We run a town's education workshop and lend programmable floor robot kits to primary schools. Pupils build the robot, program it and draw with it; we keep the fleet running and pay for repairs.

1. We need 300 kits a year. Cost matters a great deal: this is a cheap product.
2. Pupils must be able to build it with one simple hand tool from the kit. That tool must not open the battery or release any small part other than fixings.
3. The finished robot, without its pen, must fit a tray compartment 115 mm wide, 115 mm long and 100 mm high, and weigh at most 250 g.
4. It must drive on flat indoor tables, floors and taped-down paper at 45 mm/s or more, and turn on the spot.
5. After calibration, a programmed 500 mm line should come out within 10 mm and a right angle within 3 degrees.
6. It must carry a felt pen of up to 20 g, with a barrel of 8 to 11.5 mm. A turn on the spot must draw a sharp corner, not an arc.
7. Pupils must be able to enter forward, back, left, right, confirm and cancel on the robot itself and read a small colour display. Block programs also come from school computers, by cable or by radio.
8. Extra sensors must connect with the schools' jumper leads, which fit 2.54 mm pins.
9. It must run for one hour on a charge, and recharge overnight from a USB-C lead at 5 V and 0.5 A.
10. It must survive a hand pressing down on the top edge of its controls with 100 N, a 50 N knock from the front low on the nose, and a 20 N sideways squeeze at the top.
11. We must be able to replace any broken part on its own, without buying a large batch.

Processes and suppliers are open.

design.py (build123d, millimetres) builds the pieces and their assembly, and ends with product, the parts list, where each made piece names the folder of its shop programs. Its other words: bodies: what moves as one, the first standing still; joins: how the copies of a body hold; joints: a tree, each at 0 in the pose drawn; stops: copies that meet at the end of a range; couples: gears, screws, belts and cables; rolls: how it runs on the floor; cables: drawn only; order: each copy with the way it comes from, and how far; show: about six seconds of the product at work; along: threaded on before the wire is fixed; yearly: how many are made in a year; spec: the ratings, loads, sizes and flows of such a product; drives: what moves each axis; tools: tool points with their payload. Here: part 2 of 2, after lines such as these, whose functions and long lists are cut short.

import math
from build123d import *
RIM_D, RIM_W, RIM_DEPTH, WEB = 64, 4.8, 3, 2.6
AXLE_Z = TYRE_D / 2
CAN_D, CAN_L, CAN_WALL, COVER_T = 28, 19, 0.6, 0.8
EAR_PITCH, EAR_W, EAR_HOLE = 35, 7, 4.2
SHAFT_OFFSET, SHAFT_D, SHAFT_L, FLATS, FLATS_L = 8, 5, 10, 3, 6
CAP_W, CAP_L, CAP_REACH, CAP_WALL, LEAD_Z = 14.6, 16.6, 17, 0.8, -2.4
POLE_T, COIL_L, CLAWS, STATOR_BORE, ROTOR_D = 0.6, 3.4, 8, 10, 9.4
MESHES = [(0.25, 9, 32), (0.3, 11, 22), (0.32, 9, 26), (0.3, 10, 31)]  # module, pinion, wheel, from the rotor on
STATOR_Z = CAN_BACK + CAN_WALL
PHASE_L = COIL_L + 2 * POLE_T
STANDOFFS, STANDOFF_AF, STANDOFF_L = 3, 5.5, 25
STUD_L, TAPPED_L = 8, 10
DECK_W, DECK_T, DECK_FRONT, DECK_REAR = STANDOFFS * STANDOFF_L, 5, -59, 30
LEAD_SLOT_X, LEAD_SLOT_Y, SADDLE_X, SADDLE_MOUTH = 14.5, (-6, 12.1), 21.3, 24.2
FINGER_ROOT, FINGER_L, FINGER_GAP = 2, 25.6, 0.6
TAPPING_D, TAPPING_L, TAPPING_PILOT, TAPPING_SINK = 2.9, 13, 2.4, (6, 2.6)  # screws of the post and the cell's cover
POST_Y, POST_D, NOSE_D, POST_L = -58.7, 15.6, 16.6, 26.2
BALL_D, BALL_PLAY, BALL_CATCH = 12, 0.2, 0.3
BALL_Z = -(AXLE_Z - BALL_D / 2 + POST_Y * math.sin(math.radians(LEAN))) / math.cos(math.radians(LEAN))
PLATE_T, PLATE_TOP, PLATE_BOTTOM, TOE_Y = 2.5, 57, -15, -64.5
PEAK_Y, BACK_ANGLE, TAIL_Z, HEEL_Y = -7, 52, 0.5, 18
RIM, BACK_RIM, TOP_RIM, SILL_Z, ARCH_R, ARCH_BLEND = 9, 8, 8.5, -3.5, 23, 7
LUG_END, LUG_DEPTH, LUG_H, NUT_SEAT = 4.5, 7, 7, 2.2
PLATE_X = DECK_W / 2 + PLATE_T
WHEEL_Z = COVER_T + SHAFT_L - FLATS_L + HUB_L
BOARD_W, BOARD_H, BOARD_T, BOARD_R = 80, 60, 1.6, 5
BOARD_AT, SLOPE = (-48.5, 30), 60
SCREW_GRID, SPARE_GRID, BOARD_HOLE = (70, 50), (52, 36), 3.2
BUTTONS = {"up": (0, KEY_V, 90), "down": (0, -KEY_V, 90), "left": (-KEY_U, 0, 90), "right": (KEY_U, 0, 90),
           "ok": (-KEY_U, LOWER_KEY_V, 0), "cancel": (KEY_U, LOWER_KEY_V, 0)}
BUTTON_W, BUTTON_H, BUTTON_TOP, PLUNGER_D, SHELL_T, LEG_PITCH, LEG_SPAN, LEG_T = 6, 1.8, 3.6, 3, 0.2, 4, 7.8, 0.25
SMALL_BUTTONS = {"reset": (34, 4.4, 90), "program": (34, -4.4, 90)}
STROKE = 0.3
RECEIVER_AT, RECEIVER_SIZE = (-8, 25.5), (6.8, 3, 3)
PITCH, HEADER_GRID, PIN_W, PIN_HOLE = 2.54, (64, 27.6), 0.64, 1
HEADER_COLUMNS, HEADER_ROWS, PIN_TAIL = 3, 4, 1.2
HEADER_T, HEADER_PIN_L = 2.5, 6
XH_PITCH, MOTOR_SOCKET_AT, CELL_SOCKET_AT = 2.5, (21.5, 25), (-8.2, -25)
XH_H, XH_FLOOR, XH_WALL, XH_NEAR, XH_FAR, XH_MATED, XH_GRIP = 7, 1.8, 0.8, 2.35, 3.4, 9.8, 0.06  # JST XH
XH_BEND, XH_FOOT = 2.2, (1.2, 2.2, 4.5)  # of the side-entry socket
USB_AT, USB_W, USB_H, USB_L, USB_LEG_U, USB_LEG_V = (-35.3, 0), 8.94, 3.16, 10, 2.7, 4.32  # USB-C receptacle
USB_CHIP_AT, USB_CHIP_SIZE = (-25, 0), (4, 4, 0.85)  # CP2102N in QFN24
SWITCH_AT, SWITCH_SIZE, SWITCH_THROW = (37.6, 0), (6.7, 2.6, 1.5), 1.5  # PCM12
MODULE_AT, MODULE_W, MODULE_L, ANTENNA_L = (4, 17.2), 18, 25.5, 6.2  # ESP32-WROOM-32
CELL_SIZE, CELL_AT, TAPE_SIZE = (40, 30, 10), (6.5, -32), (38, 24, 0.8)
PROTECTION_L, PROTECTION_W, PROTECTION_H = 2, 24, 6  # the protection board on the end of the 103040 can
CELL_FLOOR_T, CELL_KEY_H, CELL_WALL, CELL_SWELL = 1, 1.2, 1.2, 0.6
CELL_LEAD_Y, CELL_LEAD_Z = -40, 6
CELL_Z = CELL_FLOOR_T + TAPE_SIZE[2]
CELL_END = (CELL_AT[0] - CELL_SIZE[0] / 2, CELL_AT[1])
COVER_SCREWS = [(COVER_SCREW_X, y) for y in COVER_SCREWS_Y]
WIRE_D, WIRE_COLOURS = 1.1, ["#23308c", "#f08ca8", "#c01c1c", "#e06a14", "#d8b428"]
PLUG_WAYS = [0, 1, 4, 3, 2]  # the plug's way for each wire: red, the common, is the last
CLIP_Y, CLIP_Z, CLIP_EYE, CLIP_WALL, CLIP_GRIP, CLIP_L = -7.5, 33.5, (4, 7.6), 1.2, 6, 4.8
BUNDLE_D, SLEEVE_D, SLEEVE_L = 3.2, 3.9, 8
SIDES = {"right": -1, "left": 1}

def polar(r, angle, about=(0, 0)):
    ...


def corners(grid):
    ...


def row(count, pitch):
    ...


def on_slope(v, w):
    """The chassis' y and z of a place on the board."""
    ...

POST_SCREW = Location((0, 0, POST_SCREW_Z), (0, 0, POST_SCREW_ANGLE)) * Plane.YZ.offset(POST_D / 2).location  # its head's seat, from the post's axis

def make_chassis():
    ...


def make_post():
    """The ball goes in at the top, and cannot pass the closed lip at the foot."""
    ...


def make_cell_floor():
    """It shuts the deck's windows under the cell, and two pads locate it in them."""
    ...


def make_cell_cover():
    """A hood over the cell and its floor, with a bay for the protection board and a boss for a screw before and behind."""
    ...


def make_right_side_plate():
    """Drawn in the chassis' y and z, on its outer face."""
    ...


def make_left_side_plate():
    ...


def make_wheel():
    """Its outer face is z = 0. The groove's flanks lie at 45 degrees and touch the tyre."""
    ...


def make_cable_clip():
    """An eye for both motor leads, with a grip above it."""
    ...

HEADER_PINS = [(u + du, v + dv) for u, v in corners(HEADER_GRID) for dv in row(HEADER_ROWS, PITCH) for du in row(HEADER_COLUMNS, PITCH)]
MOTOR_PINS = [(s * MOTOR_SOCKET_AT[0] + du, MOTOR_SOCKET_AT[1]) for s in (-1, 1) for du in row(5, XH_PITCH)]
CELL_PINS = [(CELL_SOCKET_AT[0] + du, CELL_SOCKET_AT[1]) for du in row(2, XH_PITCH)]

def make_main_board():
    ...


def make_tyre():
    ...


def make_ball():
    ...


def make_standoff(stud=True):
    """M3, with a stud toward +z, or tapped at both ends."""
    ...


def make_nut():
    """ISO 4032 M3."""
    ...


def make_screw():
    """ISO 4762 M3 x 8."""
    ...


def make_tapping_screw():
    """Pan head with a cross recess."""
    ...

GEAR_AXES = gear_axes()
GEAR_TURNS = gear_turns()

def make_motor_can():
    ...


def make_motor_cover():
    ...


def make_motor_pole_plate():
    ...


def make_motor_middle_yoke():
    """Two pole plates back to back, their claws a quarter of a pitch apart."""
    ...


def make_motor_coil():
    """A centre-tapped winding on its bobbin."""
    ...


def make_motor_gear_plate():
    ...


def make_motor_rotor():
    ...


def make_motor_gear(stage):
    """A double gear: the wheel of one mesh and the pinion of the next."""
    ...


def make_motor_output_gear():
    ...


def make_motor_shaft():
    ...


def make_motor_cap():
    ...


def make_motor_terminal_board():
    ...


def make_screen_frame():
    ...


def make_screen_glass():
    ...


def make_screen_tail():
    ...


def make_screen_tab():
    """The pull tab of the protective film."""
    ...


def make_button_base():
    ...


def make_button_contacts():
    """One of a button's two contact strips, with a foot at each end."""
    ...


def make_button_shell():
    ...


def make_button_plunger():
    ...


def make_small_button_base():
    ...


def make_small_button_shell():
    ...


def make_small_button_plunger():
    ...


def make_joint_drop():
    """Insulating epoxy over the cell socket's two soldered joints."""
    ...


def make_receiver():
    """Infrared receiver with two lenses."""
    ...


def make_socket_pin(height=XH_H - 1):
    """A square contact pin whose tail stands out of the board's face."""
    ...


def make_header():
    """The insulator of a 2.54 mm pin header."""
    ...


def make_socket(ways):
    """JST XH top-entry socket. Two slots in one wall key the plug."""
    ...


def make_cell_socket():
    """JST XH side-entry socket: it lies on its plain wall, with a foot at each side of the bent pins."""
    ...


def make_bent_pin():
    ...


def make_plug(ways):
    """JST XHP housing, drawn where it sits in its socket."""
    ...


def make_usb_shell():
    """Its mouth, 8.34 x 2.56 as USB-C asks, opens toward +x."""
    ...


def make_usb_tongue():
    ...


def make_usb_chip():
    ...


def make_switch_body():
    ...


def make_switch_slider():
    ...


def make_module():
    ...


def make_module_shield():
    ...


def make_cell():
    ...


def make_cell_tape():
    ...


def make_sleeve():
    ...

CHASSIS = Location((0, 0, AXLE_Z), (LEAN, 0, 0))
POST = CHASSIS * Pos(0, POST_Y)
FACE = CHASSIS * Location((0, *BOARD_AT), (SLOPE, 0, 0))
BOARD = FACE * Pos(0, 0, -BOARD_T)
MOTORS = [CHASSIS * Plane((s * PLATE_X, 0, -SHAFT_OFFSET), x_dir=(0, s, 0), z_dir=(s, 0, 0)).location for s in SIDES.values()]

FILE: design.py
def across(x, y=0, z=0):
    """A frame on the chassis whose z runs along the axle."""
    return CHASSIS * Plane((x, y, z), x_dir=(0, 1, 0), z_dir=(1, 0, 0)).location


def on_face(u, v, turn=0):
    return FACE * Location((u, v), turn)


def on_back(u, v):
    return BOARD * Location((u, v, 0), (0, 180, 0))


def on_gear_axis(motor, k):
    return motor * Location(GEAR_AXES[k], GEAR_TURNS[k])


def point(frame, x=0, y=0, z=0):
    return [round(c, 3) for c in (frame * Pos(x, y, z)).position]


def way(frame, x=0, y=0, z=1):
    return [round(c, 5) for c in ((frame * Pos(x, y, z)).position - frame.position).normalized()]


MOTOR_SOCKETS = [on_back(s * MOTOR_SOCKET_AT[0], MOTOR_SOCKET_AT[1]) for s in SIDES.values()]
CELL_SOCKET = on_back(*CELL_SOCKET_AT) * Location((0, XH_BEND, XH_FAR), (-90, 0, 0))  # its plug pulls out up the slope
SWITCH = on_back(*SWITCH_AT)


# ---------------------------------------------------------------- leads

def lead(stations, colours, plug_ways):
    """Wires through stations in the chassis frame.

    A station is (place, direction, across, pitch): the wires lie side by side along across, or in a round bundle if the pitch is 0.
    """
    wires = []
    for k, colour in enumerate(colours):
        path = []
        for place, to, wide, pitch in stations:
            frame = Plane(place, x_dir=Vector(wide) - Vector(wide).project_to_line(Vector(to)), z_dir=to)
            flat = row(len(colours), pitch)[plug_ways[k] if pitch == XH_PITCH else k], 0
            spot = flat if pitch else polar((BUNDLE_D - WIRE_D) / 2 - 0.1, (180, 108, 252, 36, 324)[k])
            path.append(["chassis", point(CHASSIS, *frame.from_local_coords((*spot, 0))), way(CHASSIS, *to)])
        wires.append({"d": WIRE_D, "finish": f"{colour} plastic", "through": path})
    return wires


def at_plug(u, v, out):
    """A place out from a plug's top, and the way into the plug."""
    return (u, *on_slope(v, -BOARD_T - XH_MATED - out)), (0, *polar(1, SLOPE + 90))


def motor_lead(s, route):
    """Five wires from a motor's cap, under its can, up the deck's slot and along the route to the socket on the other side."""
    x, z, slot, ahead = s * (PLATE_X + LEAD_Z), -SHAFT_OFFSET - CAP_REACH, s * (LEAD_SLOT_X + SADDLE_X) / 2, (0, -1, 0)
    socket = (-s * MOTOR_SOCKET_AT[0], MOTOR_SOCKET_AT[1])
    stations = [((x, 0, z + 2), (0, 0, -1), ahead, WIRE_D), ((x, 0, z - 0.3), (0, 0, -1), ahead, WIRE_D),
                ((x - 4.5 * s, 0, z - 4.8), (-s, 0, 0), ahead, WIRE_D), ((slot + 8 * s, 0.5, z - 4), (-s, 0.05, 0.2), ahead, WIRE_D),
                ((slot, 2, z + 6), (0, 0.1, 1), ahead, WIRE_D), *route,
                (*at_plug(*socket, 0), (1, 0, 0), XH_PITCH), (*at_plug(*socket, -2.5), (1, 0, 0), XH_PITCH)]
    return lead(stations, WIRE_COLOURS, PLUG_WAYS)


def cell_lead():
    """Out of the cover's slit and in a loop over its roof, long enough to be plugged in while the board is held 60 off."""
    end, (u, v) = CELL_END[0] - PROTECTION_L, CELL_SOCKET_AT
    top, w, down = v + XH_BEND + XH_MATED, -BOARD_T - XH_FAR, (0, *polar(-1, SLOPE))
    loop = [*[((end - out, CELL_LEAD_Y, CELL_LEAD_Z), (-1, 0, 0), (0, 0, 1)) for out in (-0.5, 2)],
            ((-23.2, -39, 11.7), (0, 0.2, 1), (1, 0, 0)), ((-16, -32, 18), (0.8, 0.6, 0.1), (0.5, -0.6, -0.6)), ((3, -24.5, 15.5), (1, 0.15, 0), (0, -1, 0)),
            ((12, -31, 16), (0, -1, 0.15), (-1, 0, 0)), ((3.5, -38, 21), (-1, -0.25, 0.45), (0, 1, -0.4)), ((-6, -42.5, 24), (-0.6, -0.8, -0.1), (0.8, -0.3, -0.5))]
    stations = [(*station, WIRE_D) for station in loop] + [((u, *on_slope(top + out, w)), down, (1, 0, 0), XH_PITCH) for out in (2, -2.5)]
    return lead(stations, ["black", "red"], [0, 1])


def straight(middle, to, length, wide):
    """Two stations between which a round bundle runs straight through a sleeve or the clip."""
    return [(Vector(middle) + Vector(to).normalized() * along, to, wide, 0) for along in row(2, length + 0.6)]


RIGHT_SLEEVE, LEFT_SLEEVE = ((-18.5, 14, 37), (0.45, -1, 0.05)), ((12, -6, 36.3), (-1, -0.2, -0.1))
RIGHT_ROUTE = [((-18.3, 5.5, -1), (-0.15, 0.4, 1), (0.3, -1, 0), WIRE_D), ((-24, 18.5, 21.5), (-0.1, 0.6, 1), (0.7, -1, 0), WIRE_D),
               ((-23.5, 23.5, 31.5), (0.25, 0, 1), (0.5, -1, 0), 0), *straight(*RIGHT_SLEEVE, SLEEVE_L, (0, 0, -1)),
               ((-11, -0.5, 34.5), (0.55, -1, -0.45), (0, 0, -1), 0), *straight((0, CLIP_Y, CLIP_Z - 1.9), (1, 0, 0), CLIP_L, (0, 0, -1)),
               ((13, -11, 32.2), (1, -0.6, 0.35), (1, 1, 0), 0)]
LEFT_ROUTE = [((18.3, 3, -1), (0.05, 0, 1), (0, -1, 0), WIRE_D), ((25.5, -4, 26.5), (0.1, -0.15, 1), (0, -1, 0), 0),
              *straight(*LEFT_SLEEVE, SLEEVE_L, (0, -1, 0)), *straight((0, CLIP_Y, CLIP_Z + 1.9), (-1, 0, 0), CLIP_L, (0, -1, 0)),
              ((-14, -8.5, 30.5), (-0.7, 0.2, -1), (0, -1, 0), 0), ((-17, -7.3, 22), (-0.3, -0.35, -1), (0.5, -1, 0), 0),
              ((-20, -13.5, 19), (-0.25, -1, 0.3), (1, -0.3, 0), 0), ((-21.5, -17, 32), (0, 0, 1), (1, 0, 0), WIRE_D)]

if __name__ == "__main__":
    wheel, tyre, nut, screw, tapping_screw = make_wheel(), make_tyre(), make_nut(), make_screw(), make_tapping_screw()
    standoff, end_standoff, header, header_pin = make_standoff(), make_standoff(stud=False), make_header(), make_socket_pin(HEADER_T + HEADER_PIN_L)
    can, cover, cap, terminals = make_motor_can(), make_motor_cover(), make_motor_cap(), make_motor_terminal_board()
    pole, yoke, coil = make_motor_pole_plate(), make_motor_middle_yoke(), make_motor_coil()
    gear_plate, rotor = make_motor_gear_plate(), make_motor_rotor()
    first_gear, second_gear, third_gear = (make_motor_gear(stage) for stage in (1, 2, 3))
    output_gear, shaft = make_motor_output_gear(), make_motor_shaft()
    base, contacts, shell, plunger = make_button_base(), make_button_contacts(), make_button_shell(), make_button_plunger()
    small_base, small_shell, small_plunger = make_small_button_base(), make_small_button_shell(), make_small_button_plunger()
    motor_socket, motor_plug, socket_pin, bent_pin, sleeve = make_socket(5), make_plug(5), make_socket_pin(), make_bent_pin(), make_sleeve()
    stator_ends = [Pos(0, 0, STATOR_Z), Location((0, 0, STATOR_Z + 2 * PHASE_L), (180, 0, 360 / CLAWS / 4))]
    assembly = Compound(children=[
        CHASSIS * make_chassis(),  # Chassis-1
        across(-PLATE_X) * make_right_side_plate(),  # Right side plate-1
        across(PLATE_X) * make_left_side_plate(),  # Left side plate-1
        *[across(x - STANDOFF_L / 2, y, -SHAFT_OFFSET) * standoff for y in row(2, EAR_PITCH) for x in row(STANDOFFS, STANDOFF_L)[:-1]],  # Standoff
        *[across(DECK_W / 2 - STANDOFF_L, y, -SHAFT_OFFSET) * end_standoff for y in row(2, EAR_PITCH)],  # End standoff
        *[m * Pos(x, 0, COVER_T) * screw for m in MOTORS for x in row(2, EAR_PITCH)],  # Motor screw
        POST * make_post(),  # Post-1
        POST * POST_SCREW * tapping_screw,  # Post screw-1
        POST * Pos(0, 0, BALL_Z) * make_ball(),  # Ball-1
        *[on_gear_axis(m, 4) * Location((0, 0, WHEEL_Z), (180, 0, 0)) * wheel for m in MOTORS],  # Wheel
        *[on_gear_axis(m, 4) * Pos(0, 0, WHEEL_Z - RIM_W / 2) * tyre for m in MOTORS],  # Tyre
        *[m * can for m in MOTORS],  # Motor can
        *[m * cover for m in MOTORS],  # Motor cover
        *[m * cap for m in MOTORS],  # Motor cap
        *[m * terminals for m in MOTORS],  # Motor terminal board
        *[m * end * pole for m in MOTORS for end in stator_ends],  # Motor pole plate
        *[m * end * Pos(0, 0, POLE_T) * coil for m in MOTORS for end in stator_ends],  # Motor coil
        *[m * Pos(0, 0, STATOR_Z + PHASE_L) * yoke for m in MOTORS],  # Motor middle yoke
        *[m * gear_plate for m in MOTORS],  # Motor gear plate
        *[on_gear_axis(m, 0) * rotor for m in MOTORS],  # Motor rotor
        *[on_gear_axis(m, 1) * first_gear for m in MOTORS],  # Motor first gear
        *[on_gear_axis(m, 2) * second_gear for m in MOTORS],  # Motor second gear
        *[on_gear_axis(m, 3) * third_gear for m in MOTORS],  # Motor third gear
        *[on_gear_axis(m, 4) * output_gear for m in MOTORS],  # Motor output gear
        *[on_gear_axis(m, 4) * shaft for m in MOTORS],  # Motor shaft
        BOARD * make_main_board(),  # Main board-1
        *[on_face(u, v) * screw for u, v in corners(SCREW_GRID)],  # Board screw
        *[on_back(u, v) * Pos(0, 0, NUT_SEAT) * nut for u, v in corners(SCREW_GRID)],  # Board nut
        FACE * make_screen_frame(),  # Screen frame-1
        FACE * make_screen_glass(),  # Screen glass-1
        FACE * make_screen_tail(),  # Screen tail-1
        FACE * make_screen_tab(),  # Screen film tab-1
        *[on_face(*at) * base for at in BUTTONS.values()],  # Button base
        *[on_face(*at) * Pos(0, y) * contacts for at in BUTTONS.values() for y in row(2, LEG_PITCH)],  # Button contact
        *[on_face(*at) * shell for at in BUTTONS.values()],  # Button shell
        *[on_face(*at) * plunger for at in BUTTONS.values()],  # Button plunger
        *[on_face(*at) * small_base for at in SMALL_BUTTONS.values()],  # Small button base
        *[on_face(*at) * small_shell for at in SMALL_BUTTONS.values()],  # Small button shell
        *[on_face(*at) * small_plunger for at in SMALL_BUTTONS.values()],  # Small button plunger
        on_face(*RECEIVER_AT) * make_receiver(),  # Infrared receiver-1
        on_back(*MODULE_AT) * make_module(),  # Radio module-1
        on_back(*MODULE_AT) * make_module_shield(),  # Radio module shield-1
        on_back(*USB_AT) * make_usb_shell(),  # USB socket shell-1
        on_back(*USB_AT) * make_usb_tongue(),  # USB socket tongue-1
        on_back(*USB_CHIP_AT) * make_usb_chip(),  # USB chip-1
        SWITCH * make_switch_body(),  # Power switch body-1
        SWITCH * Pos(0, SWITCH_THROW / 2) * make_switch_slider(),  # Power switch slider-1
        *[on_back(u, v) * header for u, v in corners(HEADER_GRID)],  # Header
        *[on_back(u, v) * header_pin for u, v in HEADER_PINS],  # Header pin
        *[place * motor_socket for place in MOTOR_SOCKETS],  # Motor socket
        *[on_back(u, v) * socket_pin for u, v in MOTOR_PINS],  # Motor socket pin
        *[place * motor_plug for place in MOTOR_SOCKETS],  # Motor plug
        CELL_SOCKET * make_cell_socket(),  # Cell socket-1
        *[on_back(u, v) * bent_pin for u, v in CELL_PINS],  # Cell socket pin
        on_face(*CELL_SOCKET_AT) * make_joint_drop(),  # Joint drop-1
        CELL_SOCKET * make_plug(2),  # Cell plug-1
        CHASSIS * make_cell_floor(),  # Cell floor-1
        CHASSIS * Pos(*CELL_AT, CELL_FLOOR_T) * make_cell_tape(),  # Cell tape-1
        CHASSIS * Pos(*CELL_AT, CELL_Z) * make_cell(),  # Cell-1
        CHASSIS * make_cell_cover(),  # Cell cover-1
        *[CHASSIS * Location((x, y, TAPPING_SINK[1] - DECK_T), (180, 0, 0)) * tapping_screw for x, y in COVER_SCREWS],  # Cell cover screw
        across(-CLIP_L / 2, CLIP_Y, CLIP_Z) * make_cable_clip(),  # Cable clip-1
        *[CHASSIS * Plane(middle, z_dir=to).location * sleeve for middle, to in (RIGHT_SLEEVE, LEFT_SLEEVE)],  # Lead sleeve
    ])


# ---------------------------------------------------------------- product

def printed(folder, colour):
    return {"folder": folder, "material": "PETG", "finish": f"{colour} plastic"}


def unit(name, parts):
    """The parts of one bought unit, each as (finish, material, grams)."""
    return {part: {"bought": name, "finish": finish, "material": material, "grams": grams} for part, (finish, material, grams) in parts.items()}


def copies(piece, *numbers):
    return [f"{piece}-{n}" for n in numbers]


def nth(pieces, n, each=1):
    """The copies of these pieces that belong to the n-th unit."""
    return [f"{piece}-{each * (n - 1) + k + 1}" for piece in pieces for k in range(each)]


def put(what, frame, z=1, travel=30, y=0, x=0):
    return {"put": what, "from": way(frame, x, y, z), "travel": travel}


STEPPER = unit("geared stepper motor 28BYJ-48, 5 V 1.2 W, gearbox 63.68:1", {
    "Motor can": ("zinc steel", "steel DC01", 9.5), "Motor cover": ("zinc steel", "steel DC01", 4.2), "Motor cap": ("#1c4fb4 plastic", "PP", 0.5),
    "Motor terminal board": ("green plastic", "FR4", 0.3), "Motor pole plate": ("steel", "steel DC01", 2.2), "Motor coil": ("copper", "copper", 3),
    "Motor middle yoke": ("steel", "steel DC01", 4.4),
    "Motor gear plate": ("zinc steel", "steel DC01", 3.4), "Motor rotor": ("dark grey plastic", "ferrite", 1.8),
    "Motor first gear": ("white plastic", "acetal (POM)", 0.1), "Motor second gear": ("white plastic", "acetal (POM)", 0.1),
    "Motor third gear": ("white plastic", "acetal (POM)", 0.15), "Motor output gear": ("white plastic", "acetal (POM)", 0.25),
    "Motor shaft": ("brass", "brass C360", 1.8)})
TRAIN = ["rotor", "first gear", "second gear", "third gear", "output gear"]
SCREEN = unit("TFT screen module 1.44 inch, 128 x 128, 3.3 V 0.1 W", {
    "Screen frame": ("#e4e6e0 plastic", "PC", 1.4), "Screen glass": ("#0e0e14 plastic", "glass", 3.2),
    "Screen tail": ("#2e1a0e plastic", "polyimide", 0.1), "Screen film tab": ("#1478c8 plastic", "PET", 0.01)})

bodies = {"chassis": ["Chassis-1"]}
joints, couples, stops, drives, joins = [], [], [], [], []

# The two drives: rotor, three double gears and output shaft, each on its own axis
for n, (side, motor) in enumerate(zip(SIDES, MOTORS), 1):
    names = [f"{side} {gear}" for gear in TRAIN[:-1]] + [f"{side} wheel"]
    for k, name in enumerate(names):
        bodies[name] = [f"Motor {TRAIN[k]}-{n}"]
        joints.append({"name": name, "type": "hinge", "on": "chassis", "moves": name, "at": point(motor, *GEAR_AXES[k]), "axis": [1, 0, 0]})
    bodies[names[-1]] += nth(["Motor shaft", "Wheel", "Tyre"], n)
    for k in (3, 2, 1, 0):
        couples.append({"follows": names[k], "drive": names[k + 1], "ratio": -MESHES[k][2] / MESHES[k][1], "between": nth([f"Motor {g}" for g in TRAIN[k:k + 2]], n)})
    drives.append({"joint": names[-1], "by": nth(["Motor can", "Motor shaft"], n), "rated": 0.029, "peak": 0.034, "speed": 90})
    # The tyre is stretched into its groove, and the plug holds by its friction latch
    joins += [[f"Wheel-{n}", f"Motor shaft-{n}", "press"], [f"Tyre-{n}", f"Wheel-{n}", "press"], [f"Motor plug-{n}", f"Motor socket-{n}", "press"]]

bodies["ball"] = ["Ball-1"]
joints.append({"name": "ball", "type": "ball", "on": "chassis", "moves": "ball", "at": point(CHASSIS, 0, POST_Y, BALL_Z), "axis": [1, 0, 0], "slack": True})

# Buttons spring back by their own domes, and the power switch keeps its place by its own detent; neither is drawn
for kind, table in (("Button", BUTTONS), ("Small button", SMALL_BUTTONS)):
    for n, (name, at) in enumerate(table.items(), 1):
        key, (moving, cover, seat) = f"{name} button", nth([f"{kind} plunger", f"{kind} shell", f"{kind} base"], n)
        bodies[key] = [moving]
        joints.append({"name": key, "type": "slide", "on": "chassis", "moves": key, "at": point(on_face(*at)), "axis": way(FACE, z=-1), "range": [0, STROKE], "holds_by": [moving, seat]})
        stops += [{"joint": key, "at": 0, "between": [moving, cover]}, {"joint": key, "at": STROKE, "between": [moving, seat]}]
slider = ["Power switch slider-1", "Power switch body-1"]
bodies["power switch"] = slider[:1]
joints.append({"name": "power switch", "type": "slide", "on": "chassis", "moves": "power switch", "at": point(SWITCH), "axis": way(SWITCH, y=-1, z=0), "range": [0, SWITCH_THROW], "holds_by": slider})
stops += [{"joint": "power switch", "at": end, "between": slider} for end in (0, SWITCH_THROW)]

soldered = ["Screen tail-1", "Infrared receiver-1", "Radio module-1", "USB socket shell-1", "USB chip-1", "Power switch body-1", *copies("Small button base", 1, 2),
            *nth(["Button contact"], 1, 12), *nth(["Motor socket pin"], 1, 10), *copies("Cell socket pin", 1, 2), *nth(["Header pin"], 1, len(HEADER_PINS))]
joins += [[part, "Main board-1", "solder"] for part in soldered]
# Screen and cell stick by double-sided tape, and the cell's plug holds by its friction latch
joins += [["Screen frame-1", "Main board-1", "glue"], ["Cell plug-1", "Cell socket-1", "press"], ["Cell tape-1", "Cell floor-1", "glue"], ["Cell-1", "Cell tape-1", "glue"]]
joins.append(["Joint drop-1", "Main board-1", "glue"])
joins += [[f"Board nut-{k}", f"{side.title()} side plate-1", "snap"] for n, side in enumerate(SIDES, 1) for k in (n, n + 2)]

# The maker fits the ball and the cell, with screws that the kit's hexagon key doesn't undo
order = [{"put": ["Chassis-1"]}, {"group": "castor", "steps": [{"put": ["Post-1"]}, put(["Ball-1"], POST)]}, put(["@castor"], POST, z=-1, travel=20),
         put(["Post screw-1"], POST * POST_SCREW, travel=15), *[put([f"{piece}-1"], CHASSIS) for piece in ("Cell floor", "Cell tape", "Cell", "Cell cover")],
         put(copies("Cell cover screw", 1, 2), CHASSIS, z=-1, travel=20)]
# Each tie's middle standoff is pushed into its eye, whose ribs hold it, and the outer ones are screwed on
for n in (1, 2):
    right, middle = nth(["Standoff"], n, STANDOFFS - 1)
    joins.append([middle, "Chassis-1", "press"])
    order += [put([middle], across(0), travel=55), put([right], across(0), z=-1, travel=35), put([f"End standoff-{n}"], across(0))]
# The frame lies on its side, and each plate and motor is screwed tight before it is turned over
for n, (side, motor) in enumerate(zip(SIDES, MOTORS), 1):
    fixed = nth([p for p in STEPPER if p not in ("Motor pole plate", "Motor coil")], n) + nth(["Motor pole plate", "Motor coil"], n, 2)
    order += [{"group": f"{side} side", "steps": [{"put": [f"{side.title()} side plate-1"]}, put(copies("Board nut", n, n + 2), motor, z=-1, travel=12)]},
              put([f"@{side} side"], motor, travel=20), put(fixed, motor), put(nth(["Motor screw"], n, 2), motor, travel=10)]
for n, (side, motor) in enumerate(zip(SIDES, MOTORS), 1):
    order += [{"group": f"{side} tyre and wheel", "steps": [{"put": [f"Wheel-{n}"]}, put([f"Tyre-{n}"], motor, travel=10)]}, put([f"@{side} tyre and wheel"], motor, travel=12)]
board_steps = [{"put": ["Main board-1"]}, put(["Radio module-1", "Radio module shield-1"], FACE, -1), put(["USB socket shell-1", "USB socket tongue-1"], FACE, -1), put(["USB chip-1"], FACE, -1), put(slider, FACE, -1),
               *[put(nth(["Button base", "Button shell", "Button plunger"], n) + nth(["Button contact"], n, 2), FACE) for n in range(1, 7)],
               *[put(nth(["Small button base", "Small button shell", "Small button plunger"], n), FACE) for n in (1, 2)], put(["Infrared receiver-1"], FACE),
               *[put([f"Motor socket-{n}", *nth(["Motor socket pin"], n, 5)], FACE, -1) for n in (1, 2)], put(["Cell socket-1", *copies("Cell socket pin", 1, 2)], FACE, -1), put(["Joint drop-1"], FACE),
               *[put([f"Header-{n}", *nth(["Header pin"], n, HEADER_COLUMNS * HEADER_ROWS)], FACE, -1) for n in range(1, 5)],
               put(nth(SCREEN, 1), FACE)]  # the screen's tail is soldered first, and the screen is then folded over it
# The cell is plugged in while the board is still in the hand
order += [{"group": "board", "steps": [*board_steps, put(["Cell plug-1"], CELL_SOCKET, travel=7)]}, put(["@board"], FACE),
          put(copies("Board screw", 1, 2, 3, 4), FACE, travel=12), put(copies("Motor plug", 1, 2), FACE, -1, 12),
          put(copies("Lead sleeve", 1, 2), CHASSIS), put(["Cable clip-1"], CHASSIS)]  # the sleeves are shrunk on the leads before the motors go in

product = {
    "name": "Citilab Edulab ED1 classroom floor robot",
    "yearly": 300,
    "pieces": {
        "Chassis": printed("chassis", "#f4485c"),
        "Post": printed("post", "#f4485c"),
        "Cell floor": printed("cell_floor", "#f4485c"),
        "Cell cover": printed("cell_cover", "#f4485c"),
        "Right side plate": printed("right_side_plate", "#28a8e0"),
        "Left side plate": printed("left_side_plate", "#28a8e0"),
        "Wheel": printed("wheel", "#d898d4"),
        "Cable clip": printed("cable_clip", "#cc2a2a"),
        "Main board": {"folder": "main_board", "material": "FR4", "finish": "white mask"},
        "Standoff": {"bought": f"hexagon standoff M3 x {STANDOFF_L} + {STUD_L}, male-female, aluminium", "finish": "aluminium", "material": "aluminium 6061",
                     "threads": [{"male": True, "d": 3, "pitch": 0.5, "from": [0, 0, STANDOFF_L], "to": [0, 0, STANDOFF_L + STUD_L]},
                                 {"male": False, "d": 3, "pitch": 0.5, "from": [0, 0, 0], "to": [0, 0, TAPPED_L]}]},
        "End standoff": {"bought": f"hexagon standoff M3 x {STANDOFF_L}, female-female, aluminium", "finish": "aluminium", "material": "aluminium 6061",
                         "threads": [{"male": False, "d": 3, "pitch": 0.5, "from": [0, 0, a], "to": [0, 0, b]} for a, b in ((0, TAPPED_L), (STANDOFF_L, STANDOFF_L - TAPPED_L))]},
        # All eight M3 screws run free and are tightened to 0.12 N m: 200 N each, which is 14 MPa on the print under a standoff or nut
        "Motor screw": {"bought": "ISO4762 M3x8", "finish": "zinc steel"},
        "Board screw": {"bought": "ISO4762 M3x8", "finish": "zinc steel"},
        "Board nut": {"bought": "ISO4032 M3", "finish": "zinc steel"},
        "Post screw": {"bought": f"TAPPING {TAPPING_D}x{TAPPING_L}", "finish": "zinc steel"},
        "Cell cover screw": {"bought": f"TAPPING {TAPPING_D}x{TAPPING_L}", "finish": "zinc steel"},
        "Ball": {"bought": f"BALL {BALL_D}", "finish": "steel"},
        **unit("rubber ring 59 x 3.5, stretched on as a tyre", {"Tyre": ("black rubber", "rubber NBR", 2.4)}),
        **STEPPER,
        **SCREEN,
        **unit("tact switch 6 x 6, 12 V 50 mA", {"Button base": ("black plastic", "PA6", 0.07), "Button contact": ("tin", "phosphor bronze", 0.01),
                                                 "Button shell": ("#8c8a8c paint", "stainless steel 304", 0.07), "Button plunger": ("#e0e4e0 plastic", "silicone", 0.02)}),
        **unit("tact switch 4 x 3, 12 V 50 mA", {"Small button base": ("black plastic", "PA6", 0.02), "Small button shell": ("steel", "stainless steel 304", 0.01),
                                                 "Small button plunger": ("#4a5a70 plastic", "PA6", 0.01)}),
        **unit("slide switch PCM12 with detent, 6 V 0.3 A", {"Power switch body": ("steel", "stainless steel 304", 0.08), "Power switch slider": ("black plastic", "PA6", 0.01)}),
        **unit("infrared receiver TSOP75438, 3.3 V", {"Infrared receiver": ("black plastic", "epoxy", 0.1)}),
        **unit("ESP32-WROOM-32D module, 3.3 V 0.5 W", {"Radio module": ("black plastic", "FR4", 1.3), "Radio module shield": ("tin", "nickel silver", 1.2)}),
        **unit("USB-C socket, 16 pins, 5 V 3 A", {"USB socket shell": ("stainless steel", "stainless steel 304", 0.6), "USB socket tongue": ("black plastic", "PA6", 0.3)}),
        **unit("USB-to-serial chip CP2102N in QFN24, 3.3 V", {"USB chip": ("black plastic", "epoxy", 0.04)}),
        **unit("pin header 3 x 4, 2.54 mm pitch, 3 A", {"Header": ("black plastic", "PBT-GF30", 0.3), "Header pin": ("tin", "brass C260", 0.04)}),
        **unit("JST XH socket B5B-XH-A, 3 A", {"Motor socket": ("#f0ece0 plastic", "PA6", 0.35), "Motor socket pin": ("tin", "brass C260", 0.03)}),
        **unit("JST XH side-entry socket S2B-XH-A, 3 A", {"Cell socket": ("#f0ece0 plastic", "PA6", 0.2), "Cell socket pin": ("tin", "brass C260", 0.03)}),
        **unit("insulating epoxy, one drop", {"Joint drop": ("black plastic", "epoxy", 0.06)}),
        **unit("JST XH plug XHP-5 with crimped contacts, 3 A", {"Motor plug": ("#f0ece0 plastic", "PA6", 0.5)}),
        **unit("JST XH plug XHP-2 with crimped contacts, 3 A", {"Cell plug": ("#f0ece0 plastic", "PA6", 0.2)}),
        **unit("lithium-ion cell 103040 in an aluminium can, 3.7 V 1200 mAh, with a protection circuit and its thermistor",
               {"Cell": ("aluminium", "lithium-ion", 24)}),
        **unit("double-sided foam tape 0.8", {"Cell tape": ("white plastic", "foam", 0.1)}),
        **unit("heat-shrink sleeve 4", {"Lead sleeve": ("black rubber", "polyolefin", 0.04)}),
    },
    "bodies": bodies,
    "joins": joins,
    "joints": joints,
    "stops": stops,
    "couples": couples,
    "drives": drives,
    "tools": [{"on": "Chassis-1", "at": [0, 0, AXLE_Z - FINGER_L], "payload_kg": 0.02}],  # a felt pen, pushed through the fingers down to the paper
    "rolls": {"along": [0, -1, 0], "wheels": [["right wheel", "Tyre-1"], ["left wheel", "Tyre-2"]]},
    # Rails: cell 3.7 V, 1.1 A at most, through its two-way plug, a 2 A fuse and the main switch.
    #   USB 5 V, 0.5 A at most, through a 0.75 A resettable fuse: 0.2 A charges the cell and 0.3 A feeds the logic. It never feeds the motors.
    #   At the socket, an SMF5V0A clamps this rail, and a USBLC6-2SC6 on 3.3 V both data lines. Nothing on the board feeds it back.
    #   5.9 V, 0.7 A from the MT3608 step-up, always on the cell: the drivers drop 0.9 V, and the motors take 0.4 A together at 5 V.
    #   3.3 V, 0.6 A from the AP2112K, on the cell or USB: all logic, 0.3 A at radio peaks.
    #   On this rail, the CP2102N links USB's data lines to the radio module's serial port. It senses the cable, and sleeps without one.
    # Right motor: ULN2803 outputs 1 to 4, by its five-wire lead to socket J4. Left motor: outputs 5 to 8, by its lead to J3.
    #   The leads cross in the clip. The MCP23017 sets the outputs, which are off at reset.
    # Screen, buttons, receiver and sensors are soldered to the board. There is no brake, encoder or stop button: the power switch cuts both rails.
    "cables": [*motor_lead(-1, RIGHT_ROUTE), *motor_lead(1, LEFT_ROUTE), *cell_lead()],
    "order": order,
    "show": [{"move": {"ok button": STROKE}, "seconds": 0.3}, {"move": {"ok button": 0}, "seconds": 0.3},
             {"move": {"roll": 150}, "seconds": 3, "steady": True}, {"move": {"roll": 30}, "seconds": 2.4, "steady": True}],
    "spec": {"size": [102, 101, 90], "grams": 225, "volts": 3.7, "watts": 3.3, "run_hours": 1,
             # A hand presses briefly on the board, the post is knocked, and fingers squeeze a side plate's peak.
             "loads": [{"on": "Main board-1", "newtons": 100, "way": [0, 0, -1], "at": point(FACE, y=BOARD_H / 2)},
                       {"on": "Chassis-1", "newtons": 50, "way": [0, 1, 0], "at": point(CHASSIS, 0, POST_Y - POST_D / 2, BALL_Z)},
                       {"on": "Right side plate-1", "newtons": 20, "way": [1, 0, 0], "at": point(CHASSIS, -PLATE_X, PEAK_Y - TOP_RIM / 2, PLATE_TOP - TOP_RIM / 2)}]},
}
